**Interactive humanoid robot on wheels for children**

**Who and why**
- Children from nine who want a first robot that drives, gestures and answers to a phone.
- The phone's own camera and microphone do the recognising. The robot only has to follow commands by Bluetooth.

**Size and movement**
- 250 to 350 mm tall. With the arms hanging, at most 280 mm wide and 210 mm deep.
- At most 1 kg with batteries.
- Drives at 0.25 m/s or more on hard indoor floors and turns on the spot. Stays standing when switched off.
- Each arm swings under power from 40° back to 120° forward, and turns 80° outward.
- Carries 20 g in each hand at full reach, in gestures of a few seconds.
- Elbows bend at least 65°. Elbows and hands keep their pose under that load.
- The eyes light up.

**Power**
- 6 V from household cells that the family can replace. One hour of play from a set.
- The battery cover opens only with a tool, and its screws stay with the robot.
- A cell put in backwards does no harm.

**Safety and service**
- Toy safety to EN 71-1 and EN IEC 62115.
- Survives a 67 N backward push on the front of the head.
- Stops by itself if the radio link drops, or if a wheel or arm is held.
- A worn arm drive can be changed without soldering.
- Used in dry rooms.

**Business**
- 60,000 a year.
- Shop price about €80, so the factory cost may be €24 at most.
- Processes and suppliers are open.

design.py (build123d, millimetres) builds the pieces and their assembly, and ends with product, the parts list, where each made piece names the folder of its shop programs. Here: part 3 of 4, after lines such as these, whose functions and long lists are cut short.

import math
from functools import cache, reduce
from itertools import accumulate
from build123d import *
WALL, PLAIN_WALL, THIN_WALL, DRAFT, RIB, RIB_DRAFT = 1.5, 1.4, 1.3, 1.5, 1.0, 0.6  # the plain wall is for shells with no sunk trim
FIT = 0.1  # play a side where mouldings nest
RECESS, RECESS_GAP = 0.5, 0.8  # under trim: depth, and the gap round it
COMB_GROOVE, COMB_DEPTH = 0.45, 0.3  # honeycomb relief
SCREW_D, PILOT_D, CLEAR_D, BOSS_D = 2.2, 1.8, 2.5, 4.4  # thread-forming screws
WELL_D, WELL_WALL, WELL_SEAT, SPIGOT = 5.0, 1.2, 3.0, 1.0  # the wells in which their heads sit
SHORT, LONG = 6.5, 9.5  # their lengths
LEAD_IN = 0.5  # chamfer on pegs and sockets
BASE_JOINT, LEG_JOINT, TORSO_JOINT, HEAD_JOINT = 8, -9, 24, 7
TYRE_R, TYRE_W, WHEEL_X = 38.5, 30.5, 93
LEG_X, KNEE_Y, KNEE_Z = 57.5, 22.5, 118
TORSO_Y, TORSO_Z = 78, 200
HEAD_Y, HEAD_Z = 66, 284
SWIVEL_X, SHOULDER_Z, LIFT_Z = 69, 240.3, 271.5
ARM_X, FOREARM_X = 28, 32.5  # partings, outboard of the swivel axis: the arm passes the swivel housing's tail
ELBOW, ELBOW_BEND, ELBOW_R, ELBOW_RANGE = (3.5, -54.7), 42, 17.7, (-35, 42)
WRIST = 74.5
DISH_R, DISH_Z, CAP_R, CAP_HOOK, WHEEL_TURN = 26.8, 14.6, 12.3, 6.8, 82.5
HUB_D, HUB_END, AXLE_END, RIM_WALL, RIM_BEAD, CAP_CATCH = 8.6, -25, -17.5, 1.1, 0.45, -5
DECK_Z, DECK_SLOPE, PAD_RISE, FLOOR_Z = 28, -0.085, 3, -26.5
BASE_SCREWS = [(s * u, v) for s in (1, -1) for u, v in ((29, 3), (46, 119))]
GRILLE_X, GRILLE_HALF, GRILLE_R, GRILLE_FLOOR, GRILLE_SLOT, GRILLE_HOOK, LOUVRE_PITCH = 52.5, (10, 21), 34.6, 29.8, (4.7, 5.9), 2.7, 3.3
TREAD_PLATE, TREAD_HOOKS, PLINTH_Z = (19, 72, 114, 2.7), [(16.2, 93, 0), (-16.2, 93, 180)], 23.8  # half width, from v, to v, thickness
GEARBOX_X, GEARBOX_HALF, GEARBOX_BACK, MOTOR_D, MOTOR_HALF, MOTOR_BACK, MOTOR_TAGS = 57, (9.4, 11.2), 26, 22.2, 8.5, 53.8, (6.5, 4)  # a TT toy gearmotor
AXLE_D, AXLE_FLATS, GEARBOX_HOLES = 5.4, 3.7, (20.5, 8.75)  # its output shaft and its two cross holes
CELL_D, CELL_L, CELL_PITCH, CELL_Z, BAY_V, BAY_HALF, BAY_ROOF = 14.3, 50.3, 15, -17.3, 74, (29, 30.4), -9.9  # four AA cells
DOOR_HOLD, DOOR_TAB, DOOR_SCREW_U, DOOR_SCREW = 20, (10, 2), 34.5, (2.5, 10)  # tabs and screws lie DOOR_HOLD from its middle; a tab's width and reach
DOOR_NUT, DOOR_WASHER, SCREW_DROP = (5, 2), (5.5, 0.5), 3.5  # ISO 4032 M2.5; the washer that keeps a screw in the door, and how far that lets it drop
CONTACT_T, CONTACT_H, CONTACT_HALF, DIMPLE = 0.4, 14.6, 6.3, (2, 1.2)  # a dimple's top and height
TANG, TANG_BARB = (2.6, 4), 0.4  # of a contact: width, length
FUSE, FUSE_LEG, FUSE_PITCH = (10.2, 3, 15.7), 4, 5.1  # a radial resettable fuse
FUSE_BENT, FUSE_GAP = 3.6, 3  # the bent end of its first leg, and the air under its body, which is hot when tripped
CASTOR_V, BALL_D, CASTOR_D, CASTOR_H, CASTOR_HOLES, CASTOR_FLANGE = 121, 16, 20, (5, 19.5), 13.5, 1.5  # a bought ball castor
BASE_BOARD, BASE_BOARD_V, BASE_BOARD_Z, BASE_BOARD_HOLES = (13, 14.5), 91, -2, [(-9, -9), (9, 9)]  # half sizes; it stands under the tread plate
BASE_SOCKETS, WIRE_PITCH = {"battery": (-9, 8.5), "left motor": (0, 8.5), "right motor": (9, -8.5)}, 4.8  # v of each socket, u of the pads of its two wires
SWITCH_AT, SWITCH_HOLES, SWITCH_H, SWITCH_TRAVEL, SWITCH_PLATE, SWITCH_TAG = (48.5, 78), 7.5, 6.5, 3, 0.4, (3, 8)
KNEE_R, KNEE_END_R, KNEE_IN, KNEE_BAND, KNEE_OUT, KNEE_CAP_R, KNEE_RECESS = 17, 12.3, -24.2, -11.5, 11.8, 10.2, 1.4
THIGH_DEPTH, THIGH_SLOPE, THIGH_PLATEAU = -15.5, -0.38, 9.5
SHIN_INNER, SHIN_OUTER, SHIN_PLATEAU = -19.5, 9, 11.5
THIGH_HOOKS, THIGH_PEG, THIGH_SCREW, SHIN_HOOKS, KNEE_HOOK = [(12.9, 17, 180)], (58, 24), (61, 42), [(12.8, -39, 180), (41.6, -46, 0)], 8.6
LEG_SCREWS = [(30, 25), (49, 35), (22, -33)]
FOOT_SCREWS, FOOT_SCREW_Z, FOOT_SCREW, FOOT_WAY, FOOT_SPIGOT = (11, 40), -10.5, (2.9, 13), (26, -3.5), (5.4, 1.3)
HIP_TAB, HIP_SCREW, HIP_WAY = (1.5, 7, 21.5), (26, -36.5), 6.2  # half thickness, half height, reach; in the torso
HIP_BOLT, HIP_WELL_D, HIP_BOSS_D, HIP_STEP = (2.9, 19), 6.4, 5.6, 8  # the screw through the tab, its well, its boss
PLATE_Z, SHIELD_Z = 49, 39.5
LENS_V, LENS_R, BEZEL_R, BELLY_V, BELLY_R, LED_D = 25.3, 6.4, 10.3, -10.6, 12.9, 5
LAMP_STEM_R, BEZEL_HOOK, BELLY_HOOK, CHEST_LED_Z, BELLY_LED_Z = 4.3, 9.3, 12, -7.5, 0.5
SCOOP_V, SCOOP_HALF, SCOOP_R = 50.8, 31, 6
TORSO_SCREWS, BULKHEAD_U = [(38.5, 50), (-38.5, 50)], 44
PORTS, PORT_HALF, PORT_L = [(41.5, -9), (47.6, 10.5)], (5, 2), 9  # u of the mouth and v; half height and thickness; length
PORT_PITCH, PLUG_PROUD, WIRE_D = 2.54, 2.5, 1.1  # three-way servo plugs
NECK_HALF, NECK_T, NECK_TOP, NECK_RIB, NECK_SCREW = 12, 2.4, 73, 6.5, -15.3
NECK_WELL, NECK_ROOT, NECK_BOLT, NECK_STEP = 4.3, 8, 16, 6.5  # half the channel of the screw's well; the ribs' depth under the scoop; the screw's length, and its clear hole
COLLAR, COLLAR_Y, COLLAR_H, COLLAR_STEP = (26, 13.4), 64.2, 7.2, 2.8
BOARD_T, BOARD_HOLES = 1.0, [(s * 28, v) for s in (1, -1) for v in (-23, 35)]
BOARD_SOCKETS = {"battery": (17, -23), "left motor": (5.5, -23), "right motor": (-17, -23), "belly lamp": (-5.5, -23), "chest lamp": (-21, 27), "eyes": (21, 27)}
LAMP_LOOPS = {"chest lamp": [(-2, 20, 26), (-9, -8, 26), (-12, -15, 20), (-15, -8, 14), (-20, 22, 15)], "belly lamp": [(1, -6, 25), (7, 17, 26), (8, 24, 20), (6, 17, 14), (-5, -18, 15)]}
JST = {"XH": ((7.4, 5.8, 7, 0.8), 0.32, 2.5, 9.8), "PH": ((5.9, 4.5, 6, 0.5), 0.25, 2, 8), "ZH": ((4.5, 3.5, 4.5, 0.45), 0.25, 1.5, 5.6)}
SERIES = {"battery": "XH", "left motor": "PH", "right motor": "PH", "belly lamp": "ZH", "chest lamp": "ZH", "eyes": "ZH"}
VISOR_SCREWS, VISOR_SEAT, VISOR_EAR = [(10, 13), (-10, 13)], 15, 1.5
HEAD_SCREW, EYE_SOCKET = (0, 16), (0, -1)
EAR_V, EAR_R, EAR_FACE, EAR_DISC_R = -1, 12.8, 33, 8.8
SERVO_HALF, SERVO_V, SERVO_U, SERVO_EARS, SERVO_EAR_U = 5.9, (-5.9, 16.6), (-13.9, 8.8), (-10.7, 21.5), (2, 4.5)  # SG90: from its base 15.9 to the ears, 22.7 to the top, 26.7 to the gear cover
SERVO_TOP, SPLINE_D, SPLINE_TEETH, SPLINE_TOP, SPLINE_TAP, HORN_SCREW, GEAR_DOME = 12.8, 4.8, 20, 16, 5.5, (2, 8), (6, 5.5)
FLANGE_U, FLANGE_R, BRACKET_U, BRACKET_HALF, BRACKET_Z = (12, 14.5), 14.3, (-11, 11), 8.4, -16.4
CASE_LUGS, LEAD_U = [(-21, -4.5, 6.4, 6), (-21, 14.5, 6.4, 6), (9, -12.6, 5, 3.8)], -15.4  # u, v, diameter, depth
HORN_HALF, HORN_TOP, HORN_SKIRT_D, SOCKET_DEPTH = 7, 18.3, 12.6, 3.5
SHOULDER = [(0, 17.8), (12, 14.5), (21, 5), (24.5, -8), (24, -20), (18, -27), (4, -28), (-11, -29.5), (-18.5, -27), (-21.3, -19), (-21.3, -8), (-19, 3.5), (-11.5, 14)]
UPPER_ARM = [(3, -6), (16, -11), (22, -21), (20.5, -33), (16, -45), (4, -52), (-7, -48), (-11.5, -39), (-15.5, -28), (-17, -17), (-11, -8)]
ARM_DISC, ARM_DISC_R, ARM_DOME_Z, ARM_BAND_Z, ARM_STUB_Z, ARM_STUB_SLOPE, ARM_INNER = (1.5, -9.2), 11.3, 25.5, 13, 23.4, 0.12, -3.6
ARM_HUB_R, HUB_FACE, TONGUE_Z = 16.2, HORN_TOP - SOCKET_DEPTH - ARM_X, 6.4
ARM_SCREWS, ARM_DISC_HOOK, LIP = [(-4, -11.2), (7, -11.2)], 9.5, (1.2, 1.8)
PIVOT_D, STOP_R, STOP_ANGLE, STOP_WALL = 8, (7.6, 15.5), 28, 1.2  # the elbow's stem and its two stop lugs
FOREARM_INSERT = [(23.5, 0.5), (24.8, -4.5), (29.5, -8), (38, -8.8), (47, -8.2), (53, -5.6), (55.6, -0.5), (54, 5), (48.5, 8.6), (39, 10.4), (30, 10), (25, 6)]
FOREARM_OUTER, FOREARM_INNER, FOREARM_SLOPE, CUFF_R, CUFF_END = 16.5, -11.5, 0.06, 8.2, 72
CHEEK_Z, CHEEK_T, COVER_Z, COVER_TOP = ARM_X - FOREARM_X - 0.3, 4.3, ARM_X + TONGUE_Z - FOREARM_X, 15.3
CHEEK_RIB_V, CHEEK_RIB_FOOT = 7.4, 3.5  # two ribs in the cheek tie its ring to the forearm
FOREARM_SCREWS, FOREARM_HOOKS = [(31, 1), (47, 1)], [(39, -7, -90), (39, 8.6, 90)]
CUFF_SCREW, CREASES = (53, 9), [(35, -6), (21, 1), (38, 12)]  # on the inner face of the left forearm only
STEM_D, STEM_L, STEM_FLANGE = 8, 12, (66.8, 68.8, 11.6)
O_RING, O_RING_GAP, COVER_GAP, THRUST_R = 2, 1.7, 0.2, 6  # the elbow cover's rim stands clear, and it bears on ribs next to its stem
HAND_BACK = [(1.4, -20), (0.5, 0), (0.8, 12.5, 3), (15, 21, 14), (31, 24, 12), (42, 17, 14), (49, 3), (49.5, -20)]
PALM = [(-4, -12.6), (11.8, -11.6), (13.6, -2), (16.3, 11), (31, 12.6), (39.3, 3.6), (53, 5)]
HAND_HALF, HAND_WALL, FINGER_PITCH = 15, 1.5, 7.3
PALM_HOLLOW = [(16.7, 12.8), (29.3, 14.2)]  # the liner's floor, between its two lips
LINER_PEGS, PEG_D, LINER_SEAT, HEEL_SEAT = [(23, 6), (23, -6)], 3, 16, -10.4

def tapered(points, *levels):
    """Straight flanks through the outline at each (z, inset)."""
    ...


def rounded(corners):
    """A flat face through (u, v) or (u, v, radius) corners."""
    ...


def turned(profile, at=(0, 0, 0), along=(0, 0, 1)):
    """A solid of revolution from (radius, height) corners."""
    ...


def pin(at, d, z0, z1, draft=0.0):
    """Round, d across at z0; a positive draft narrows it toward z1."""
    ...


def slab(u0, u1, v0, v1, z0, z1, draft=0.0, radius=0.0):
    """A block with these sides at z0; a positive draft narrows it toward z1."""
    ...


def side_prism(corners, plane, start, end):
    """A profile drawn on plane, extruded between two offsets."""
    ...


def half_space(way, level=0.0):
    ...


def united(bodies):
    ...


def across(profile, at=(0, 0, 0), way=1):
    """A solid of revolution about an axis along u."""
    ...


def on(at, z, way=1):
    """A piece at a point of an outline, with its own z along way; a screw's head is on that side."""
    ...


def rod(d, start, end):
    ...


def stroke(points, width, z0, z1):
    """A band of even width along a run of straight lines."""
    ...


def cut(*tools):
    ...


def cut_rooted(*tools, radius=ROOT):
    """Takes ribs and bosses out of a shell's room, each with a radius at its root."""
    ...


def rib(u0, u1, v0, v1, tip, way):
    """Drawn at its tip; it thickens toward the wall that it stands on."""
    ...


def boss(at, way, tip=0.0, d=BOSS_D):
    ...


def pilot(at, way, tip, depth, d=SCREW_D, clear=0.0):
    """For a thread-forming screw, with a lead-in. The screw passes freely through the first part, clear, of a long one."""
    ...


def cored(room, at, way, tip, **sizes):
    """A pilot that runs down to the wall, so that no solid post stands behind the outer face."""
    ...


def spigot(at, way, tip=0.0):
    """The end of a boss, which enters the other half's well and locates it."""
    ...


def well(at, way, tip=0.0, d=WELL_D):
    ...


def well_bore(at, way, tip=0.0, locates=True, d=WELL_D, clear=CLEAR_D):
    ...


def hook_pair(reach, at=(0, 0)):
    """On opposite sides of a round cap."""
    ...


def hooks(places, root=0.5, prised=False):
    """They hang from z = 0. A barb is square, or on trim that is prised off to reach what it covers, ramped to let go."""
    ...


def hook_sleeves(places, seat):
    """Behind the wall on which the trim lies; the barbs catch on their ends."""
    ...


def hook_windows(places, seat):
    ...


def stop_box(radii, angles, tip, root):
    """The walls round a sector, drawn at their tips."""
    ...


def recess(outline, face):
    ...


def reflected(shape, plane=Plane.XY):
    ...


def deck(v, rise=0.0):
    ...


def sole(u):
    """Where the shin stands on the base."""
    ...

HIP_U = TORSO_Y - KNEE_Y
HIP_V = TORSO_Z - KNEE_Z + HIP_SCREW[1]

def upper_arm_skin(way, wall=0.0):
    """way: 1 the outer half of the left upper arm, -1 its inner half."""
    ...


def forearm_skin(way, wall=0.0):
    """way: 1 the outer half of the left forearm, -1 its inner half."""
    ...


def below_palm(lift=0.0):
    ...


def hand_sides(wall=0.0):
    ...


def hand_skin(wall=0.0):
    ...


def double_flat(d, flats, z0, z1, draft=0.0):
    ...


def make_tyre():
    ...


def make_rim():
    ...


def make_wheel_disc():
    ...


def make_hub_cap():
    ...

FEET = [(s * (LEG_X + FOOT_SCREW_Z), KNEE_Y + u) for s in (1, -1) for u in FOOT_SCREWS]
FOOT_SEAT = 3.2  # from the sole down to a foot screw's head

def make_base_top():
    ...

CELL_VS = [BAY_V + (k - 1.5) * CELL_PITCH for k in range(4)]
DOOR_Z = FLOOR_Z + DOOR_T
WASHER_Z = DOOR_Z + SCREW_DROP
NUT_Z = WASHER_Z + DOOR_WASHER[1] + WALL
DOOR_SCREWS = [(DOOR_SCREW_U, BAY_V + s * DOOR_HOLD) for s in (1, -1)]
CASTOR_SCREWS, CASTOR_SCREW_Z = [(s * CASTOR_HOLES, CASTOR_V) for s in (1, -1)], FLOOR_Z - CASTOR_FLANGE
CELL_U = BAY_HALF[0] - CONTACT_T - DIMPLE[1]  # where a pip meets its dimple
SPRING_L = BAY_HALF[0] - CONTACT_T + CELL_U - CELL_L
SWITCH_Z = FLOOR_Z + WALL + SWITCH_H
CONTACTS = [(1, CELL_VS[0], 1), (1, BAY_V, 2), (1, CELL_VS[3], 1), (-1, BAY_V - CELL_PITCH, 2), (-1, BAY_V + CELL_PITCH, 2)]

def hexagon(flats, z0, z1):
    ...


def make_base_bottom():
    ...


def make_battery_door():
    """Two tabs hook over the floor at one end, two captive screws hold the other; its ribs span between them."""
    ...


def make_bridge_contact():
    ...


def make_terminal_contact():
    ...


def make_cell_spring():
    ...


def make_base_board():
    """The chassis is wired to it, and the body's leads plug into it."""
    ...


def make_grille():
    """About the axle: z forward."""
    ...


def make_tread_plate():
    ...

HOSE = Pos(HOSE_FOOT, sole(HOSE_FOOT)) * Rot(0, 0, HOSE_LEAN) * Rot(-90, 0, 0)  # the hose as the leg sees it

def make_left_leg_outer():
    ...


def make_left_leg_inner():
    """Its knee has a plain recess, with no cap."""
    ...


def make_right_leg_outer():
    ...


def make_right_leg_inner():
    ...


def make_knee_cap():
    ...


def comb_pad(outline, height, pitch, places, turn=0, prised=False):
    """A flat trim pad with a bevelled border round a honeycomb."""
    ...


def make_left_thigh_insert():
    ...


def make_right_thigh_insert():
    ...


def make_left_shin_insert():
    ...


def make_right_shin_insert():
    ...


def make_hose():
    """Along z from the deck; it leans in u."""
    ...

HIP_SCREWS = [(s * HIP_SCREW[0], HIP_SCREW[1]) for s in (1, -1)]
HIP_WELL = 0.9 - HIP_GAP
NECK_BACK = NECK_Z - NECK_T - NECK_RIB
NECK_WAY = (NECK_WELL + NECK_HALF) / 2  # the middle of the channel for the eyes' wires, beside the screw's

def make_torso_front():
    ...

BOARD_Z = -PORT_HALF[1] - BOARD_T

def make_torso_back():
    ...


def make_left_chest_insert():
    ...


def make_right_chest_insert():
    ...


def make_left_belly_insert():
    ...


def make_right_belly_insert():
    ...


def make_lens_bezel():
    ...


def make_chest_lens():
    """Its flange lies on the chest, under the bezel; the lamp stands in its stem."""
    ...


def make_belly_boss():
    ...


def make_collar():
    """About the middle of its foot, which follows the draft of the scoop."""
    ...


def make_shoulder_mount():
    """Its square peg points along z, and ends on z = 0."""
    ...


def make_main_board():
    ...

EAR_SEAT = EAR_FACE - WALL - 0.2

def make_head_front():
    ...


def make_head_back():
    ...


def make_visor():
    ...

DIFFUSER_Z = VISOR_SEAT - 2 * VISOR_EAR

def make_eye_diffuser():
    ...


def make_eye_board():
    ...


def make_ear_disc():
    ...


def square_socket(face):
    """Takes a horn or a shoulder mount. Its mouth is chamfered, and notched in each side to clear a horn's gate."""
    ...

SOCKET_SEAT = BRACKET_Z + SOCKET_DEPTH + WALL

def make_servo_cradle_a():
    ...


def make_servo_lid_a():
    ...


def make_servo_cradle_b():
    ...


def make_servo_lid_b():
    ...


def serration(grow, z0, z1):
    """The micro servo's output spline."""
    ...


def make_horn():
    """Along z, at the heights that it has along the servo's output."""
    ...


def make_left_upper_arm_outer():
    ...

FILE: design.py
def arm_lip():
    """It stands across the seam, inside the outer half, and carries the arm's torque past the screws.."""
    (t, top), foot = LIP, ARM_INNER + 1
    def plan(*levels):
        return united([tapered(outline, *levels) for outline in (SHOULDER, UPPER_ARM)])
    lip = plan((foot, WALL - 0.3), (0, WALL - 0.3)).fuse(plan((-0.5, WALL + FIT), (top, WALL + 3 * FIT))) - plan((foot - 1, WALL + FIT + t + 0.1), (top + 1, WALL + FIT + t))
    return (lip & slab(-40, 40, -70, 8, foot - 1, top + 1, 1)) - pin(ELBOW, 2 * ELBOW_R + 2.4, foot - 1, top + 1, -1)


ARM_SEAT = HUB_FACE + SOCKET_DEPTH + WALL


@cache
def make_left_upper_arm_inner():
    pad = HORN_HALF + THIN_WALL
    with BuildPart() as room:
        add(upper_arm_skin(-1, WALL))
        cut(*(boss(at, -1) for at in ARM_SCREWS), slab(-pad, pad, -pad, pad, ARM_SEAT, HUB_FACE, -DRAFT, 2))
    with BuildPart() as shell:
        add(upper_arm_skin(-1))
        cut(room.part)
        add([arm_lip(), *(spigot(at, -1) for at in ARM_SCREWS)])
        cut(square_socket(HUB_FACE), pin((0, 0), CLEAR_D - 0.1, -15, 0), *(cored(upper_arm_skin(-1, WALL), at, -1, SPIGOT) for at in ARM_SCREWS))
    return shell.part


def make_right_upper_arm_outer():
    return reflected(make_left_upper_arm_outer())


def make_right_upper_arm_inner():
    return reflected(make_left_upper_arm_inner())


def make_shoulder_disc():
    with BuildPart() as disc:
        add(turned([(0, 0), (ARM_DISC_R, 0), (ARM_DISC_R - 0.05, 1), (ARM_DISC_R - 1.2, 1.9), (0, 1.9)]))
        add(hooks(hook_pair(ARM_DISC_HOOK), prised=True))
    return disc.part


PIVOT_TOP = COVER_Z - WALL - O_RING_GAP  # the top of the forearm's hub, on which the friction ring lies
PIVOT_END = PIVOT_TOP - 1.4
ELBOW_SEAT = PIVOT_END - WALL


def make_elbow_cover():
    r, t, top = ELBOW_R, WALL, COVER_TOP
    with BuildPart() as cover:
        add(turned([(r - t, COVER_Z + COVER_GAP), (r, COVER_Z + COVER_GAP), (r - 0.15, COVER_Z + 4.8), (11.2, top - 0.4), (8.4, top - 0.4), (8.2, top - 1), (7.2, top - 1), (6.9, top), (0, top),
                    (0, PIVOT_END), (PIVOT_D / 2 - 0.03, PIVOT_END), (PIVOT_D / 2 + 0.15, top - 2.1), (10.5, top - 2.1, t), (r - t - 0.15, COVER_Z + 4.2, t)]))
        with PolarLocations(0, 4):  # the thrust ribs
            add(slab(PIVOT_D / 2 - 1, THRUST_R, -RIB / 2, RIB / 2, COVER_Z, top - 1.5, -RIB_DRAFT))
        cut(*(slab(s * 2.8, s * 5, -5, 5, PIVOT_END - 1, PIVOT_TOP) for s in (1, -1)), pilot((0, 0), 1, PIVOT_END, 15.5))
    return cover.part


def wrist_bearing(way):
    return across([(0, STEM_FLANGE[0] - 1.9), (9, STEM_FLANGE[0] - 2.05), (9, STEM_FLANGE[0] - 0.02), (0, STEM_FLANGE[0] - 0.12)]) & half_space(way)


def stem_bore():
    return rod(STEM_D + 0.2, (WRIST - STEM_L, 0, 0), (WRIST, 0, 0))


def outer_forearm_half(*bosses):
    with BuildPart() as room:
        add(forearm_skin(1, WALL))
        cut(*(well(at, 1) for at in FOREARM_SCREWS), *(boss(at, 1) for at in bosses), *hook_sleeves(FOREARM_HOOKS, FOREARM_OUTER - RECESS), wrist_bearing(1))
    with BuildPart() as shell:
        add(forearm_skin(1))
        cut(room.part)
        cut(recess(FOREARM_INSERT, FOREARM_OUTER), stem_bore())
        cut(*(well_bore(at, 1) for at in FOREARM_SCREWS), *(cored(forearm_skin(1, WALL), at, 1, 0) for at in bosses), *hook_windows(FOREARM_HOOKS, FOREARM_OUTER - RECESS))
    return shell.part


def inner_forearm_half(*wells):
    floor = CHEEK_Z - CHEEK_T + THIN_WALL
    with BuildPart() as room:
        add(forearm_skin(-1, WALL))
        cut_rooted(*(boss(at, -1) for at in FOREARM_SCREWS), *(well(at, -1) for at in wells))
        cut(wrist_bearing(-1))
    with BuildPart() as bowl:
        add(turned([(0, CHEEK_Z + 0.5), (ELBOW_R - 1.7, CHEEK_Z + 0.5), (ELBOW_R - 1.9, CHEEK_Z - 0.5), (12, floor), (0, floor)]))
        cut(turned([(STOP_R[0] + 0.1, CHEEK_Z - 0.2), (STOP_R[0] + 1.1, CHEEK_Z - 0.2), (STOP_R[0] + 1.15, floor - 1), (STOP_R[0] + 0.05, floor - 1)]))  # a ring that braces the lugs
        cut(*(slab(CHEEK_RIB_FOOT, ELBOW_R, s * CHEEK_RIB_V - RIB / 2, s * CHEEK_RIB_V + RIB / 2, CHEEK_Z - 0.2, floor - 1, -RIB_DRAFT) for s in SIDES))
    lugs = [stop_box(STOP_R, (turn - STOP_ANGLE / 2, turn + STOP_ANGLE / 2), COVER_Z - WALL - 0.4, floor - 0.3) for turn in (0, 180)]
    with BuildPart() as shell:
        add(forearm_skin(-1))
        cut(room.part, bowl.part)
        add([pin((0, 0), PIVOT_D + 2 * O_RING, PIVOT_TOP, floor - 0.5, -DRAFT), *(spigot(at, -1) for at in FOREARM_SCREWS)])
        add([lug & turned([(0, 1), (ELBOW_R, 1), (ELBOW_R - 1.2, CHEEK_Z - 1), (12.2, floor - 0.6), (0, floor - 0.6)]) for lug in lugs])
        cut(double_flat(PIVOT_D + FIT, 5.6 + FIT, PIVOT_END, PIVOT_TOP + 1), pin((0, 0), WELL_D + 0.2, ELBOW_SEAT, -14, -6), pin((0, 0), CLEAR_D, -8, 0))
        cut(stem_bore(), *(cored(forearm_skin(-1, WALL), at, -1, SPIGOT) for at in FOREARM_SCREWS), *(well_bore(at, -1, locates=False) for at in wells))
        cut(*stroke([(64.3, -3), (58.5, -3), (58.5, 3), (64.3, 3)], 1, -12, -2))  # frees the tongue at the wrist
    return shell.part


def make_left_forearm_outer():
    return outer_forearm_half(CUFF_SCREW)


def make_left_forearm_inner():
    face = Pos(0, 0, FOREARM_INNER) * Rot(0, -math.degrees(math.atan(FOREARM_SLOPE)), 0)
    with BuildPart() as shell:
        add(inner_forearm_half(CUFF_SCREW))
        cut(*(face * crease for crease in stroke(CREASES, COMB_GROOVE, -1, COMB_DEPTH)))
    return shell.part


def make_right_forearm_outer():
    return reflected(outer_forearm_half())


def make_right_forearm_inner():
    return reflected(inner_forearm_half())


@cache
def make_left_forearm_insert():
    return comb_pad(FOREARM_INSERT, 2.4, 6.4, FOREARM_HOOKS, 12, prised=True)


def make_right_forearm_insert():
    return reflected(make_left_forearm_insert())


def make_hand():
    u0, u1, d = STEM_FLANGE
    r, end = STEM_D / 2, -STEM_L
    stem = across([(0, end + 0.1), (r - 0.5, end + 0.2), (r, end + 0.7), (r, u0 - WRIST), (d / 2, u0 - WRIST + 0.03), (d / 2, u1 - WRIST - 0.03), (r, u1 - WRIST), (r, CUFF_END - WRIST + 0.4), (r + 2, CUFF_END - WRIST + 0.6), (r + 2, 2.4), (0, 2.4)])
    with BuildPart() as room:
        add(hand_skin(HAND_WALL))
        cut_rooted(*(boss(at, 1, LINER_SEAT, PEG_D + 2.6) for at in LINER_PEGS), *(rib(0, 9.5, v - RIB / 2, v + RIB / 2, HEEL_SEAT, 1) for v in (6, -6)))  # the ribs brace the wrist and bear the liner's heel
    with BuildPart() as hand:
        add(hand_skin())
        for k, start in ((-1, 22), (0, 32), (1, 22)):
            flanks = [Plane.XZ.offset(k * FINGER_PITCH + v) * rounded(HAND_BACK).outer_wire().offset_2d(depth, Kind.INTERSECTION) for v, depth in ((-1.9, 0.1), (-0.7, -1.1), (0.7, -1.1), (1.9, 0.1))]
            cut(slab(start, 60, k * -FINGER_PITCH - 1.85, k * -FINGER_PITCH + 1.85, 0, 30, radius=1.7) - Solid.make_loft(flanks, ruled=True))
        cut(room.part, below_palm())
        add(stem)
        cut(slab(end + 2, -0.8, -1, 1, 1.4, -7, -1.5), *(pin(at, PEG_D + FIT, LINER_SEAT - 1, LINER_SEAT + 4.2, RIB_DRAFT) for at in LINER_PEGS))
    return hand.part


def make_palm_liner():
    tip, inside = HAND_BACK[6][0] - 0.6, HAND_WALL + 0.15
    sheet = [(2.8, -12.2), *PALM[1:6], (45.5, 4.2), (44.9, 5.6), (40, 5.1), (30, 15.9), (15.5, 14.3), (12.2, -1.8), (10.6, HEEL_SEAT + 0.15), (3, HEEL_SEAT + 0.15)]
    with BuildPart() as liner:
        add(side_prism([(u, z - 0.2) for u, z in sheet], Plane.XZ, -20, 20) & hand_sides(inside))
        cut(side_prism([(PALM[3][0] - 0.2, 9.8), *PALM_HOLLOW, (PALM[4][0] + 2.4, 9.8)], Plane.XZ, -20, 20) & hand_sides(inside + THIN_WALL))
        add((slab(PALM[5][0], tip, 0.8 - HAND_HALF, HAND_HALF - 0.8, -30, 10, radius=1.5) & below_palm()) - below_palm(-2.6))  # the pads of the fingers
        for k in range(4):
            add(turned([(0, 5), (2.9, 5), (2.8, 2.1, 1.5), (0, 2.1)], (tip - 1.6, (k - 1.5) * FINGER_PITCH, 0)) & below_palm())
        r, z = PEG_D / 2, LINER_SEAT
        add([turned([(0, z - 1.6), (r + 0.9, z - 1.6), (r + 0.9, z), (r, z), (r - 0.04, z + 3.2), (r - LEAD_IN, z + 3.7), (0, z + 3.7)], (*at, 0)) for at in LINER_PEGS])  # cemented into the hand's bosses
    return liner.part


# ---------------------------------------------------------------- bought parts

def pan_screw(d, length, head_d, head_h, point):
    with BuildPart() as screw:
        add(turned([(0, -length), (d / 2 - point * 0.5, -length), (d / 2, point - length), (d / 2, 0), (head_d / 2, 0), (head_d / 2, head_h * 0.55, head_h * 0.3), (head_d / 3, head_h), (0, head_h)]))
        with PolarLocations(0, 2, angular_range=180):
            cut(side_prism([(-d / 2, head_h + 0.1), (0, head_h * 0.3), (d / 2, head_h + 0.1)], Plane.XZ, -d / 9, d / 9))
    return screw.part


def make_short_screw():
    return pan_screw(SCREW_D, SHORT, 4.2, 1.8, 1.8)


def make_long_screw():
    return pan_screw(SCREW_D, LONG, 4.2, 1.8, 1.8)


def make_foot_screw():
    return pan_screw(*FOOT_SCREW, 5.5, 2.4, 2.3)


def make_horn_screw():
    return pan_screw(*HORN_SCREW, 4, 1.6, 0.3)


def make_hip_screw():
    return pan_screw(*HIP_BOLT, 5.5, 2.4, 2.3)


def make_neck_screw():
    return pan_screw(SCREW_D, NECK_BOLT, 4.2, 1.8, 1.8)


def make_door_screw():
    return pan_screw(*DOOR_SCREW, 5, 2.1, 0.3)


def make_door_nut():
    with BuildPart() as nut:
        add(hexagon(DOOR_NUT[0], 0, DOOR_NUT[1]))
        Hole(DOOR_SCREW[0] / 2)
    return nut.part


def make_door_washer():
    with BuildPart() as washer:
        add(pin((0, 0), DOOR_WASHER[0], 0, DOOR_WASHER[1]))
        Hole(DOOR_SCREW[0] / 2)
    return washer.part


def make_castor():
    """About its ball; the flange lies under the base's floor."""
    r, (low, high), floor = CASTOR_D / 2, (z - BALL_D / 2 for z in CASTOR_H), TYRE_R + FLOOR_Z - BALL_D / 2
    with BuildPart() as cup:
        add(turned([(0, low), (r - 1, low), (r, low + 2), (r, high - 2), (r - 2, high), (0, high)]))
        with BuildSketch(Plane.XY.offset(floor)):
            SlotCenterToCenter(2 * CASTOR_HOLES, 7)
            Circle(r + 1)
            with GridLocations(2 * CASTOR_HOLES, 0, 2, 1):
                Circle(CLEAR_D / 2, mode=Mode.SUBTRACT)
        extrude(amount=-CASTOR_FLANGE)
        Sphere(BALL_D / 2 + FIT / 2, mode=Mode.SUBTRACT)
    return cup.part


def make_castor_ball():
    with BuildPart() as ball:
        Sphere(BALL_D / 2)
    return ball.part


def make_friction_ring():
    with BuildPart() as ring:
        Torus((PIVOT_D + O_RING) / 2, O_RING / 2)
    return ring.part


def make_cell():
    r, top = CELL_D / 2, CELL_L - 1.2
    with BuildPart() as cell:
        add(turned([(0, 0), (r - 0.4, 0), (r, 0.5), (r, top - 0.5), (r - 0.4, top), (2.55, top), (2.55, CELL_L), (0, CELL_L)]))
    return cell.part


def make_fuse():
    """Its legs end on z = 0; the first is bent to lap the contact's tang."""
    wide, thick, high = FUSE
    with BuildPart() as fuse:
        add(slab((FUSE_PITCH - wide) / 2, (FUSE_PITCH + wide) / 2, -thick / 2, thick / 2, FUSE_LEG, FUSE_LEG + high, radius=1.4))
        add([*(pin((u, 0), 0.5, 0, FUSE_LEG + 1) for u in (0, FUSE_PITCH)), slab(-0.3, 0.3, -FUSE_BENT, 0.3, 0, 0.4)])
    return fuse.part

def make_lamp():
    with BuildPart() as lamp:
        add(turned([(0, 0), (2.9, 0), (2.9, 1), (LED_D / 2, 1), (LED_D / 2, 8.6, LED_D / 2 - 0.1), (0, 8.6)]))
        add([slab(s, s * 1.5, -0.25, 0.25, -4, 0.5) for s in (1, -1)])
    return lamp.part


def make_servo_case():
    """In the frame of its housing."""
    with BuildPart() as case:
        add([slab(*SERVO_U, *SERVO_V, -SERVO_HALF, SERVO_HALF), slab(*SERVO_EAR_U, *SERVO_EARS, -SERVO_HALF, SERVO_HALF)])
        add([rod(2 * SERVO_HALF - 0.2, (0, 0, 0), (SERVO_TOP, 0, 0)), rod(GEAR_DOME[1], (0, GEAR_DOME[0], 0), (SERVO_TOP, GEAR_DOME[0], 0))])
        cut(rod(SPLINE_D + 0.1, (SERVO_U[1], 0, 0), (SPLINE_TOP, 0, 0)), *(rod(2, (0, v, 0), (SERVO_TOP, v, 0)) for v in (SERVO_EARS[0] + 2.1, SERVO_EARS[1] - 2.1)))
    return case.part


def make_servo_output():
    with BuildPart() as output:
        add([pin((0, 0), SPLINE_D, SERVO_U[1], SERVO_TOP + 0.3), serration(0, SERVO_TOP + 0.3, SPLINE_TOP)])
        cut(pin((0, 0), HORN_SCREW[0], SPLINE_TOP - SPLINE_TAP, SPLINE_TOP + 1))
    return output.part


def make_gearmotor():
    """About its output shaft, which lies along z; u toward the motor."""
    half, high = GEARBOX_HALF
    with BuildPart() as case:
        add(side_prism([(-high, -high, 4), (GEARBOX_BACK, -high), (GEARBOX_BACK, high), (-high, high, 4)], Plane.XY, -half, half))
        add(rod(MOTOR_D, (GEARBOX_BACK, 0, 0), (MOTOR_BACK - 2, 0, 0)) & slab(0, 60, -high, high, -MOTOR_HALF, MOTOR_HALF))
        add([rod(6.2, (GEARBOX_BACK, 0, 0), (MOTOR_BACK, 0, 0)), *(slab(MOTOR_BACK - 3, MOTOR_BACK, MOTOR_TAGS[0] - 0.2, MOTOR_TAGS[0] + 0.2, s * MOTOR_TAGS[1] - 1, s * MOTOR_TAGS[1] + 1) for s in (1, -1))])
        cut(pin((0, 0), AXLE_D + 0.1, 2 - half, half + 1), *(pin((GEARBOX_HOLES[0], s * GEARBOX_HOLES[1]), 3, -half - 1, half + 1) for s in (1, -1)))
    return case.part


AXLE_TIP = WHEEL_X + AXLE_END - GEARBOX_X


def make_gearmotor_shaft():
    half = GEARBOX_HALF[0]
    with BuildPart() as shaft:
        add([pin((0, 0), AXLE_D, 2 - half, half + 0.6), double_flat(AXLE_D, AXLE_FLATS, half + 0.6, AXLE_TIP)])
        cut(pin((0, 0), PILOT_D - 0.05, AXLE_TIP - 6, AXLE_TIP + 1))
    return shaft.part


def make_switch():
    """Its knob points down from the mounting plate, which lies on z = 0."""
    with BuildPart() as switch:
        add([slab(-2.9, 2.9, -9.8, 9.8, 0, SWITCH_PLATE), slab(-2.9, 2.9, -5.2, 5.2, 0, 5), *(slab(-0.8, 0.8, v - 0.2, v + 0.2, 4, SWITCH_TAG[1]) for v in (-SWITCH_TAG[0], 0, SWITCH_TAG[0]))])
        cut(slab(-1.55, 1.55, -1.5 - SWITCH_TRAVEL / 2, 1.5 + SWITCH_TRAVEL / 2, -1, 1), slab(-2, 2, -3 - SWITCH_TRAVEL / 2, 3 + SWITCH_TRAVEL / 2, 1, 3))
        cut(*(pin((0, s * SWITCH_HOLES), SCREW_D + 0.1, -1, 1) for s in (1, -1)))
    return switch.part


def make_switch_knob():
    with BuildPart() as knob:
        add([slab(-1.5, 1.5, -1.5, 1.5, -10, 2), slab(-1.95, 1.95, -3, 3, 1.03, 2.97)])
    return knob.part


PIN_HALF, PIN_GRIP_HALF = 0.32, 0.3  # the 0.64 mm square pins of a header, and the sprung contacts that grip them


def port_pins(u0, u1, half=PIN_HALF):
    return [slab(u0, u1, k * PORT_PITCH - half, k * PORT_PITCH + half, PORT_HALF[1] - half, PORT_HALF[1] + half) for k in (-1, 0, 1)]


def port_plug(grow, u1):
    """A servo plug's section, with its two keying bevels."""
    v, z, middle = 3.9 + grow, 1.3 + grow, PORT_HALF[1]
    return side_prism([(-v, middle - z), (v, middle - z), (v, middle + z - 0.7), (v - 0.7, middle + z), (0.7 - v, middle + z), (-v, middle + z - 0.7)], Plane.YZ, 1.5 - PORT_L, u1)


def make_servo_socket():
    """Lies on z = 0, with its mouth at u = 0."""
    with BuildPart() as socket:
        add(slab(-PORT_L, 0, -PORT_HALF[0], PORT_HALF[0], 0, 2 * PORT_HALF[1]))
        cut(port_plug(0.05, 1))
        add(port_pins(1 - PORT_L, -2))
    return socket.part


def make_servo_plug():
    with BuildPart() as plug:
        add(port_plug(0, PLUG_PROUD))
        cut(*port_pins(-PORT_L, -1.5, PIN_GRIP_HALF))
    return plug.part


def jst_pins(pitch, half, top):
    return [slab(s * pitch / 2 - half, s * pitch / 2 + half, -half, half, 1, top) for s in (1, -1)]


def jst_plug(series, grow):
    """Its key runs in a slot of the socket's wall."""
    (long, wide, _, wall), _, pitch, top = JST[series]
    u, v, key = long / 2 - wall - FIT / 2 + grow, wide / 2 - wall - FIT / 2 + grow, pitch / 2 + 0.45 + grow
    return united([slab(-u, u, -v, v, 1.5, top), slab(-key, key, 0, wide / 2 + grow, 1.5, top)])


def board_socket(series):
    (long, wide, high, _), half, pitch, _ = JST[series]
    with BuildPart() as socket:
        add(slab(-long / 2, long / 2, -wide / 2, wide / 2, 0, high))
        cut(jst_plug(series, FIT / 2))
        add(jst_pins(pitch, half, high - 1))
    return socket.part


def board_plug(series):
    (_, _, high, _), half, pitch, _ = JST[series]
    with BuildPart() as plug:
        add(jst_plug(series, 0))
        cut(*jst_pins(pitch, half - PIN_HALF + PIN_GRIP_HALF, high - 0.5))
    return plug.part


def make_board_socket():
    return board_socket("XH")


def make_board_plug():
    return board_plug("XH")


def make_board_socket_ph():
    return board_socket("PH")


def make_board_plug_ph():
    return board_plug("PH")


def make_board_socket_zh():
    return board_socket("ZH")


def make_board_plug_zh():
    return board_plug("ZH")


# ---------------------------------------------------------------- places

SIDES = (1, -1)  # left, right


def side_frame(x, y, z):
    return Plane((x, y, z), (0, 1, 0), (1, 0, 0)).location


def front_frame(y, z):
    return Plane((0, y, z), (1, 0, 0), (0, -1, 0)).location


def point(place, *at):
    return tuple((place * Pos(*at)).position)


BASE = Pos(0, 0, TYRE_R)
TORSO = front_frame(TORSO_Y, TORSO_Z)
FACING = front_frame(HEAD_Y, HEAD_Z)
WHEEL = {s: side_frame(s * WHEEL_X, 0, TYRE_R) * on((0, 0), 0, s) * Rot(0, 0, WHEEL_TURN) for s in SIDES}
GEARMOTOR = {s: side_frame(s * GEARBOX_X, 0, TYRE_R) * Rot(90 - 90 * s, 0, 0) for s in SIDES}
SWITCH = BASE * Pos(*SWITCH_AT, SWITCH_Z)
CONTACT = [BASE * Plane((s * BAY_HALF[0], v, BAY_ROOF - CONTACT_H), (0, -s, 0), (-s, 0, 0)).location for s, v, _ in CONTACTS]
PTC = CONTACT[0] * Pos(TANG[0] / 2 - CONTACT_HALF, CONTACT_H + THIN_WALL + FUSE_GAP + FUSE[1] / 2, CONTACT_T)  # the fuse stands on its leg, clear of the roof of the bay
LEG = {s: side_frame(s * LEG_X, KNEE_Y, KNEE_Z) for s in SIDES}
LENS, BELLY = TORSO * Pos(0, LENS_V, PLATE_Z), TORSO * Pos(0, BELLY_V, SHIELD_Z)
PORT = {(s, k): TORSO * Pos(s * u, v, -PORT_HALF[1]) * Rot(0, 0, 90 - 90 * s) for s in SIDES for k, (u, v) in enumerate(PORTS)}
SOCKET = {("Main", name): TORSO * Pos(*at, BOARD_Z + BOARD_T) for name, at in BOARD_SOCKETS.items()}  # by board and lead
EYES = FACING * Pos(0, 0, DIFFUSER_Z - BOARD_T)
JUNCTION = BASE * Pos(0, BASE_BOARD_V, BASE_BOARD_Z)
SOCKET |= {("Base", name): JUNCTION * Pos(0, v, BOARD_T) * Rot(0, 0, 90) for name, (v, _) in BASE_SOCKETS.items()} | {("Eye", "eyes"): EYES * on(EYE_SOCKET, 0, -1)}
SOCKETS_OF = {series: {board_lead: place for board_lead, place in SOCKET.items() if SERIES[board_lead[1]] == series} for series in JST}
CELL = [BASE * Pos(0, v, CELL_Z) * Rot(0, 90 * (-1) ** k, 0) * Pos(0, 0, CELL_U - CELL_L) for k, v in enumerate(CELL_VS)]
LOWER = {s: Plane((s * SWIVEL_X, TORSO_Y, SHOULDER_Z), (0, 0, 1), (s, 0, 0)).location for s in SIDES}
UPPER = {s: Plane((s * SWIVEL_X, TORSO_Y, LIFT_Z), (s, 0, 0), (0, 0, 1)).location for s in SIDES}
HOUSINGS_A, HOUSINGS_B = [UPPER[1], LOWER[-1]], [LOWER[1], UPPER[-1]]
SERVO = [LOWER[1] * Rot(180, 0, 0), LOWER[-1], UPPER[1], UPPER[-1] * Rot(180, 0, 0)]  # swivel left and right, lift left and right
ARM = {s: side_frame(s * (SWIVEL_X + ARM_X), TORSO_Y, LIFT_Z) for s in SIDES}
FORE = {s: ARM[s] * Pos(*ELBOW, s * (FOREARM_X - ARM_X)) * Rot(0, 0, -90 - ELBOW_BEND) for s in SIDES}
HAND = {s: FORE[s] * Pos(WRIST, 0, 0) * Rot(90 - 90 * s, 0, 0) for s in SIDES}


def lead(colour, *stops):
    """One wire through points; a stop is a point on the frame, or (body, point)."""
    stops = [stop if isinstance(stop[0], str) else ("frame", stop) for stop in stops]
    points = [Vector(p) for _, p in stops]
    legs = [(b - a).normalized() for a, b in zip(points, points[1:])]
    ways = [(a + b).normalized() for a, b in zip([legs[0], *legs], [*legs, legs[-1]])]
    return {"d": WIRE_D, "finish": f"{colour} plastic", "through": [[body, tuple(p), tuple(way)] for (body, _), p, way in zip(stops, points, ways)]}


def into_socket(name, pole, board="Main"):
    """The last stops of a wire that ends in a two-way plug; pole 1 is plus."""
    *_, pitch, top = JST[SERIES[name]]
    return [point(SOCKET[board, name], -pole * pitch / 2, 0, top + z) for z in (4, 0)]


def up_the_leg(s, lane):
    """From under the deck, through shin, knee and thigh, into the waist."""
    (u, z), aside = FOOT_WAY, lane * (WIRE_D + 0.1)
    shin = [point(LEG[s], a, v, s * (w + aside)) for a, v, w in ((u, sole(u) - 6, z), (u, sole(u) + 3, z), (29, -33, -6), (20, -18, -7), (8, -4, -7), (14, 16, -7), (26, 33, -7), (39, 45, -7))]
    return shin + [point(LEG[s], a, HIP_V + aside, s * w) for a, w in ((HIP_U - HIP_WAY - 0.5, -14), (HIP_U - HIP_WAY, -23))] + [point(TORSO, s * (28 - aside * 0.7), -30 + aside * 0.7, 12)]


def servo_leads(s):
    def port(k, lane):
        return [point(PORT[s, k], PLUG_PROUD + u, s * lane * spread, PORT_HALF[1]) for u, spread in ((3, 2.2), (0, PORT_PITCH))]
    shoulder, x, leads = ("left" if s > 0 else "right") + " shoulder", s * SWIVEL_X, []
    lanes = (0, s, -s)  # plus, ground, pulse: each lies in the same cavity of every plug
    for lane, colour in zip(lanes, ("red", "black", "green")):  # from the foot of the servo's case
        aside = lane * (WIRE_D + 0.1)
        leads.append(lead(colour, *((x - s * (inward + aside * a), TORSO_Y + y, z + aside * b) for inward, y, z, a, b in
                                    ((0, 4.8, SHOULDER_Z + SERVO_U[0], 1, 0), (0, 4.8, 217, 1, 0), (-3, 4, 206, 1.3, 0.2), (6, 1.5, 194.5, 1, 1.2))), *port(0, lane)))
    for lane, colour in zip(lanes, ("red", "black", "white")):
        aside = lane * (WIRE_D + 0.1)
        arch = [(shoulder, (x + s * (LEAD_U + u + aside * a), TORSO_Y + y - aside * b, LIFT_Z + z - aside * c)) for u, y, z, a, b, c in
                ((2.3, SERVO_V[0], 0, 0, 0, 1), (0, -9.2, 0, 0, 0, 1), (0, -11.5, 0.1, 0, 0, 1), (0, -15.5, 6, 0.4, 1, 0), (0.5, -10.5, 16, 1, 0.4, 0), (4, 4, 21.5, 1, 0, 0), (9, 22, 17, 1, 0, 0), (10, 32, 0, 1, 0, 0))]
        leads.append(lead(colour, *arch, (x + s * (aside - 11), TORSO_Y + 46, 234), (x + s * (aside - 8), TORSO_Y + 26, 215), (x + s * (aside - 10), TORSO_Y + 6, 211 + aside), *port(1, lane)))
    return leads


def chassis_wires():
    """Soldered before the base is closed: cells, fuse, switch and motors to the base board."""
    def tang(k, s):
        return [point(CONTACT[k], s * (CONTACT_HALF - TANG[0] / 2), CONTACT_H + TANG[1] + z, CONTACT_T / 2) for z in (0, 4)]
    def tag(v):
        return [point(SWITCH, 0, v, SWITCH_TAG[1] + z) for z in (0, 4)]
    def pad(name, pole):
        v, u = BASE_SOCKETS[name]
        return [point(JUNCTION, u + math.copysign(aside, u), v - pole * WIRE_PITCH / 2, BOARD_T + z) for aside, z in ((6, 8), (0, 4), (0, 0))]
    wires = [lead("red", point(PTC, FUSE_PITCH, 0, 0), point(PTC, FUSE_PITCH + 1, 0, -2), point(BASE, 37, 47, -2), point(BASE, 42, 58, 1), *tag(-SWITCH_TAG[0])[::-1]),
             lead("red", *tag(0), point(BASE, 38, 78, 4), *pad("battery", 1)), lead("black", *tang(2, 1), point(BASE, 23, 86, 5), *pad("battery", -1))]
    for s, name in ((1, "left motor"), (-1, "right motor")):
        for pole, colour in zip(SIDES, ("yellow", "blue")):
            start = [point(GEARMOTOR[s], MOTOR_BACK + u, MOTOR_TAGS[0] + s * v, -pole * MOTOR_TAGS[1]) for u, v in ((0, 0), (4, 0.5))]
            wires.append(lead(colour, *start, point(BASE, s * (GEARBOX_X - pole * 3), 72 - pole * 3, 7), point(BASE, s * 32, BASE_BOARD_V + BASE_SOCKETS[name][0] - 7 - pole * 3, 10), *pad(name, pole)))
    return wires


def inner_leads():
    """The leads through the legs and the neck have a plug at each end."""
    def from_base(name, pole, s, lane):
        aside, v = lane * (WIRE_D + 0.1), BASE_BOARD_V + BASE_SOCKETS[name][0] - pole * JST[SERIES[name]][2] / 2
        under_deck = ((7, v - 3, 15), (24 + aside, 72 + aside, 14), (44, 57 + aside, 15), (LEG_X + FOOT_WAY[1] - 3 + aside, KNEE_Y + FOOT_WAY[0] + 1.5 + aside, 16))
        return [*into_socket(name, pole, "Base")[::-1], *(point(BASE, s * u, v, z) for u, v, z in under_deck), *up_the_leg(s, lane)]
    leads = [lead("red", *from_base("battery", 1, 1, -1.5), point(TORSO, 20, -26, 17), *into_socket("battery", 1)),
             lead("black", *from_base("battery", -1, 1, -0.5), point(TORSO, 22, -26, 16), *into_socket("battery", -1))]
    for s, name, lanes in ((1, "left motor", (0.5, 1.5)), (-1, "right motor", (-0.5, 0.5))):
        for pole, colour, lane in zip(SIDES, ("yellow", "blue"), lanes):
            leads.append(lead(colour, *from_base(name, pole, s, lane), point(TORSO, BOARD_SOCKETS[name][0] + s * 4 - pole, -25, 20), *into_socket(name, pole)))
    for pole, colour in zip(SIDES, ("red", "black")):
        for name, lamp in (("chest lamp", LENS * Pos(0, 0, CHEST_LED_Z)), ("belly lamp", BELLY * Pos(0, 0, BELLY_LED_Z))):
            slack = [point(TORSO, u - pole * 0.8, v, z) for u, v, z in LAMP_LOOPS[name]]
            leads.append(lead(colour, *(point(lamp, -pole * 1.25, 0, z) for z in (-4, -8)), *slack, *into_socket(name, pole)))
        neck = [point(TORSO, NECK_WAY + pole * 0.7, v, NECK_BACK + z) for v, z in ((NECK_TOP + 4, 1), (NECK_TOP - 2, 2.4), (SCOOP_V + 4, 2.4), (SCOOP_V - 4, 2.6), (SCOOP_V - NECK_ROOT - 3, 6))]
        leads.append(lead(colour, *into_socket("eyes", pole, "Eye")[::-1], *neck, point(TORSO, 14 - pole, 32, 16), *into_socket("eyes", pole)))
    return leads


def copies(name, *numbers):
    return [f"{name}-{n}" for n in numbers]


def jst_copies(part, board):
    """The sockets or the plugs on a board."""
    kinds = {"XH": f"Board {part}", "PH": f"Board {part} PH", "ZH": f"Board {part} ZH"}
    return [f"{kind}-{n}" for series, kind in kinds.items() for n, (on_board, _) in enumerate(SOCKETS_OF[series], 1) if on_board == board]


def put(way, travel, *names):
    return {"put": list(names), "from": way, "travel": travel}


def group(name, first, *steps):
    return {"group": name, "steps": [{"put": first if isinstance(first, list) else [first]}, *steps]}


def made(material, finish, *names, **more):
    return {name: {"folder": name.lower().replace(" ", "_"), "material": material, "finish": finish, **more} for name in names}


if __name__ == "__main__":
    short, long, knee_cap, lamp, hand = make_short_screw(), make_long_screw(), make_knee_cap(), make_lamp(), make_hand()
    tyre, rim, wheel_disc, hub_cap, grille, hose = make_tyre(), make_rim(), make_wheel_disc(), make_hub_cap(), make_grille(), make_hose()
    gearmotor, shaft, cell, bridge, terminal = make_gearmotor(), make_gearmotor_shaft(), make_cell(), make_bridge_contact(), make_terminal_contact()
    servo, output, horn, horn_screw, mount = make_servo_case(), make_servo_output(), make_horn(), make_horn_screw(), make_shoulder_mount()
    cradle_b, lid_b, foot_screw, ear_disc, liner = make_servo_cradle_b(), make_servo_lid_b(), make_foot_screw(), make_ear_disc(), make_palm_liner()
    spring, door_screw, door_nut, door_washer, hip_screw = make_cell_spring(), make_door_screw(), make_door_nut(), make_door_washer(), make_hip_screw()
    shoulder_disc, elbow_cover, ring = make_shoulder_disc(), make_elbow_cover(), make_friction_ring()
    servo_socket, servo_plug, xh_socket, xh_plug = make_servo_socket(), make_servo_plug(), make_board_socket(), make_board_plug()
    ph_socket, ph_plug, zh_socket, zh_plug = make_board_socket_ph(), make_board_plug_ph(), make_board_socket_zh(), make_board_plug_zh()

    assembly = Compound(children=[
        BASE * make_base_bottom(),  # Base bottom-1
        BASE * make_base_top(),  # Base top-1
        *[BASE * on(at, BASE_JOINT - WELL_SEAT, -1) * long for at in BASE_SCREWS],  # Base screw
        BASE * Pos(0, TREAD_PLATE[1], PLINTH_Z) * make_tread_plate(),  # Tread plate-1
        *[front_frame(0, TYRE_R) * Pos(s * GRILLE_X, 0, 0) * grille for s in SIDES],  # Grille
        *[place * terminal for place in (CONTACT[0], CONTACT[2])],  # Terminal contact
        *[place * bridge for place in (CONTACT[1], *CONTACT[3:])],  # Bridge contact
        *[place * Pos(0, 0, -SPRING_L) * spring for place in CELL],  # Cell spring
        *[place * cell for place in CELL],  # Cell
        BASE * Pos(0, BAY_V, DOOR_Z) * make_battery_door(),  # Battery door-1
        *[BASE * on(at, FLOOR_Z, -1) * door_screw for at in DOOR_SCREWS],  # Door screw
        *[BASE * on(at, WASHER_Z) * door_washer for at in DOOR_SCREWS],  # Door washer
        *[BASE * on(at, NUT_Z) * door_nut for at in DOOR_SCREWS],  # Door nut
        PTC * make_fuse(),  # Fuse-1
        SWITCH * make_switch(),  # Power switch-1
        SWITCH * Pos(0, -SWITCH_TRAVEL / 2, 0) * make_switch_knob(),  # Switch knob-1
        *[SWITCH * on((0, s * SWITCH_HOLES), SWITCH_PLATE) * short for s in SIDES],  # Switch screw
        Pos(0, CASTOR_V, BALL_D / 2) * make_castor(),  # Castor-1
        Pos(0, CASTOR_V, BALL_D / 2) * make_castor_ball(),  # Castor ball-1
        *[BASE * on(at, CASTOR_SCREW_Z, -1) * short for at in CASTOR_SCREWS],  # Castor screw
        JUNCTION * make_base_board(),  # Base board-1
        *[JUNCTION * on(at, BOARD_T) * short for at in BASE_BOARD_HOLES],  # Base board screw
        *[GEARMOTOR[s] * gearmotor for s in SIDES],  # Gearmotor
        *[WHEEL[s] * Pos(0, 0, GEARBOX_X - WHEEL_X) * shaft for s in SIDES],  # Gearmotor shaft
        *[WHEEL[s] * rim for s in SIDES],  # Rim
        *[WHEEL[s] * tyre for s in SIDES],  # Tyre
        *[WHEEL[s] * wheel_disc for s in SIDES],  # Wheel disc
        *[WHEEL[s] * Pos(0, 0, AXLE_END + 2) * short for s in SIDES],  # Wheel screw
        *[WHEEL[s] * Pos(0, 0, DISH_Z) * hub_cap for s in SIDES],  # Hub cap
        LEG[1] * make_left_leg_inner(),  # Left leg inner-1
        LEG[1] * make_left_leg_outer(),  # Left leg outer-1
        LEG[-1] * make_right_leg_inner(),  # Right leg inner-1
        LEG[-1] * make_right_leg_outer(),  # Right leg outer-1
        *[LEG[s] * on(at, s * (LEG_JOINT + WELL_SEAT), s) * long for s in SIDES for at in LEG_SCREWS],  # Leg screw
        LEG[1] * Pos(0, 0, THIGH_PLATEAU - RECESS) * make_left_thigh_insert(),  # Left thigh insert-1
        LEG[-1] * Pos(0, 0, RECESS - THIGH_PLATEAU) * make_right_thigh_insert(),  # Right thigh insert-1
        *[LEG[s] * on(THIGH_SCREW, s * (THIGH_PLATEAU - RECESS + 1.4), s) * short for s in SIDES],  # Thigh screw
        LEG[1] * Pos(0, 0, SHIN_PLATEAU - RECESS) * make_left_shin_insert(),  # Left shin insert-1
        LEG[-1] * Pos(0, 0, RECESS - SHIN_PLATEAU) * make_right_shin_insert(),  # Right shin insert-1
        *[LEG[s] * on((0, 0), s * (z - way * KNEE_RECESS), s * way) * Rot(0, 0, 90 - 90 * s * way) * knee_cap for s, z, way in ((1, KNEE_OUT, 1), (-1, KNEE_OUT, 1), (-1, KNEE_IN, -1))],  # Knee cap
        *[LEG[s] * HOSE * hose for s in SIDES],  # Hose
        *[BASE * on(at, deck(at[1], PAD_RISE) - FOOT_SEAT, -1) * foot_screw for at in FEET],  # Foot screw
        TORSO * make_torso_back(),  # Torso back-1
        TORSO * make_torso_front(),  # Torso front-1
        *[TORSO * on(at, TORSO_JOINT - WELL_SEAT, -1) * long for at in TORSO_SCREWS],  # Torso screw
        *[TORSO * on(at, HIP_WELL - WELL_SEAT, -1) * hip_screw for at in HIP_SCREWS],  # Hip screw
        TORSO * Pos(0, 0, BOARD_Z) * make_main_board(),  # Main board-1
        *[TORSO * on(at, BOARD_Z + BOARD_T) * short for at in BOARD_HOLES],  # Board screw
        *[place * servo_socket for place in PORT.values()],  # Servo socket
        *[place * servo_plug for place in PORT.values()],  # Servo plug
        *[place * xh_socket for place in SOCKETS_OF["XH"].values()],  # Board socket
        *[place * xh_plug for place in SOCKETS_OF["XH"].values()],  # Board plug
        *[place * ph_socket for place in SOCKETS_OF["PH"].values()],  # Board socket PH
        *[place * ph_plug for place in SOCKETS_OF["PH"].values()],  # Board plug PH
        *[place * zh_socket for place in SOCKETS_OF["ZH"].values()],  # Board socket ZH
        *[place * zh_plug for place in SOCKETS_OF["ZH"].values()],  # Board plug ZH
        TORSO * Pos(0, 0, PLATE_Z - RECESS) * make_left_chest_insert(),  # Left chest insert-1
        TORSO * Pos(0, 0, PLATE_Z - RECESS) * make_right_chest_insert(),  # Right chest insert-1
        TORSO * Pos(0, 0, SHIELD_Z - RECESS) * make_left_belly_insert(),  # Left belly insert-1
        TORSO * Pos(0, 0, SHIELD_Z - RECESS) * make_right_belly_insert(),  # Right belly insert-1
        LENS * make_lens_bezel(),  # Lens bezel-1
        LENS * make_chest_lens(),  # Chest lens-1
        LENS * Pos(0, 0, CHEST_LED_Z) * lamp,  # Chest lamp-1
        BELLY * make_belly_boss(),  # Belly boss-1
        BELLY * Pos(0, 0, BELLY_LED_Z) * lamp,  # Belly lamp-1
        Pos(0, COLLAR_Y, TORSO_Z + SCOOP_V) * make_collar(),  # Collar-1
        FACING * make_head_front(),  # Head front-1
        FACING * make_head_back(),  # Head back-1
        FACING * on(HEAD_SCREW, HEAD_JOINT - WELL_SEAT, -1) * long,  # Head screw-1
        FACING * on((0, NECK_SCREW), 1 - NECK_T - WELL_SEAT, -1) * make_neck_screw(),  # Neck screw-1
        FACING * make_visor(),  # Visor-1
        FACING * make_eye_diffuser(),  # Eye diffuser-1
        EYES * make_eye_board(),  # Eye board-1
        *[EYES * on(at, 0, -1) * long for at in VISOR_SCREWS],  # Visor screw

        *[FACING * Pos(s * EAR_SEAT, EAR_V, 0) * Rot(0, s * 90, 0) * ear_disc for s in SIDES],  # Ear disc
        *[LOWER[s] * Pos(0, 0, BRACKET_Z + SOCKET_DEPTH) * mount for s in SIDES],  # Shoulder mount
        *[LOWER[s] * Pos(0, 0, SOCKET_SEAT) * short for s in SIDES],  # Mount screw
        *[place * make_servo_cradle_a() for place in HOUSINGS_A],  # Servo cradle A
        *[place * make_servo_lid_a() for place in HOUSINGS_A],  # Servo lid A
        *[place * cradle_b for place in HOUSINGS_B],  # Servo cradle B
        *[place * lid_b for place in HOUSINGS_B],  # Servo lid B
        *[place * servo for place in SERVO],  # Servo
        *[place * Rot(0, 90, 0) * output for place in SERVO],  # Servo output
        *[place * Rot(0, 90, 0) * horn for place in SERVO],  # Horn
        *[place * Rot(0, 90, 0) * Pos(0, 0, HORN_TOP + WALL) * horn_screw for place in SERVO],  # Horn screw
        ARM[1] * make_left_upper_arm_inner(),  # Left upper arm inner-1
        ARM[1] * make_left_upper_arm_outer(),  # Left upper arm outer-1
        ARM[-1] * make_right_upper_arm_inner(),  # Right upper arm inner-1
        ARM[-1] * make_right_upper_arm_outer(),  # Right upper arm outer-1
        *[ARM[s] * on(at, s * WELL_SEAT, s) * long for s in SIDES for at in ARM_SCREWS],  # Arm screw
        *[ARM[s] * on(ARM_DISC, s * (ARM_DOME_Z - RECESS), s) * shoulder_disc for s in SIDES],  # Shoulder disc
        FORE[1] * make_left_forearm_inner(),  # Left forearm inner-1
        FORE[1] * make_left_forearm_outer(),  # Left forearm outer-1
        FORE[-1] * make_right_forearm_inner(),  # Right forearm inner-1
        FORE[-1] * make_right_forearm_outer(),  # Right forearm outer-1
        *[FORE[s] * on(at, s * WELL_SEAT, s) * short for s in SIDES for at in FOREARM_SCREWS],  # Forearm screw
        FORE[1] * on(CUFF_SCREW, -WELL_SEAT, -1) * long,  # Cuff screw-1
        FORE[1] * Pos(0, 0, FOREARM_OUTER - RECESS) * make_left_forearm_insert(),  # Left forearm insert-1
        FORE[-1] * Pos(0, 0, RECESS - FOREARM_OUTER) * make_right_forearm_insert(),  # Right forearm insert-1
        *[FORE[s] * on((0, 0), 0, s) * elbow_cover for s in SIDES],  # Elbow cover
        *[FORE[s] * Pos(0, 0, s * (PIVOT_TOP + O_RING_GAP / 2)) * ring for s in SIDES],  # Elbow friction ring
        *[FORE[s] * on((0, 0), s * ELBOW_SEAT, -s) * long for s in SIDES],  # Elbow screw
        *[FORE[s] * Pos(STEM_FLANGE[1] + O_RING_GAP / 2, 0, 0) * Rot(0, 90, 0) * ring for s in SIDES],  # Wrist friction ring
        *[HAND[s] * hand for s in SIDES],  # Hand
        *[HAND[s] * liner for s in SIDES],  # Palm liner
    ])

    UP, DOWN, FRONT, REAR = (0, 0, 1), (0, 0, -1), (0, -1, 0), (0, 1, 0)
    WHITE, GREY, DARK = "#f4f2f2 plastic", "#5c5b5b plastic", "#3d4042 plastic"
    SERVO_NAME = "9 g micro servo SG90, 4.8-6 V, 0.18 Nm, 180 degrees"
    MOTOR_NAME = "TT gearmotor 1:120 with 130 motor, 3-6 V, 0.15 Nm"
    SWITCH_NAME = "panel slide switch, changeover, 3 A 30 V, holes 15 apart"
    CASTOR_NAME = f"ball castor, {BALL_D} mm acetal ball on three steel rollers, flange with holes {2 * CASTOR_HOLES:g} apart"
    SPRUNG = ["Bridge contact-2", "Bridge contact-1", "Bridge contact-3", "Terminal contact-2"]  # at each cell's minus end
    SOLDERED = {"Main": copies("Servo socket", 1, 2, 3, 4) + jst_copies("socket", "Main"), "Base": jst_copies("socket", "Base"), "Eye": jst_copies("socket", "Eye")}
    bodies, joins, joints, stops, drives, arm_order, leg_order, wheel_order = {"frame": [], "switch": ["Switch knob-1"], "roller": ["Castor ball-1"]}, [], [], [], [], [], [], []
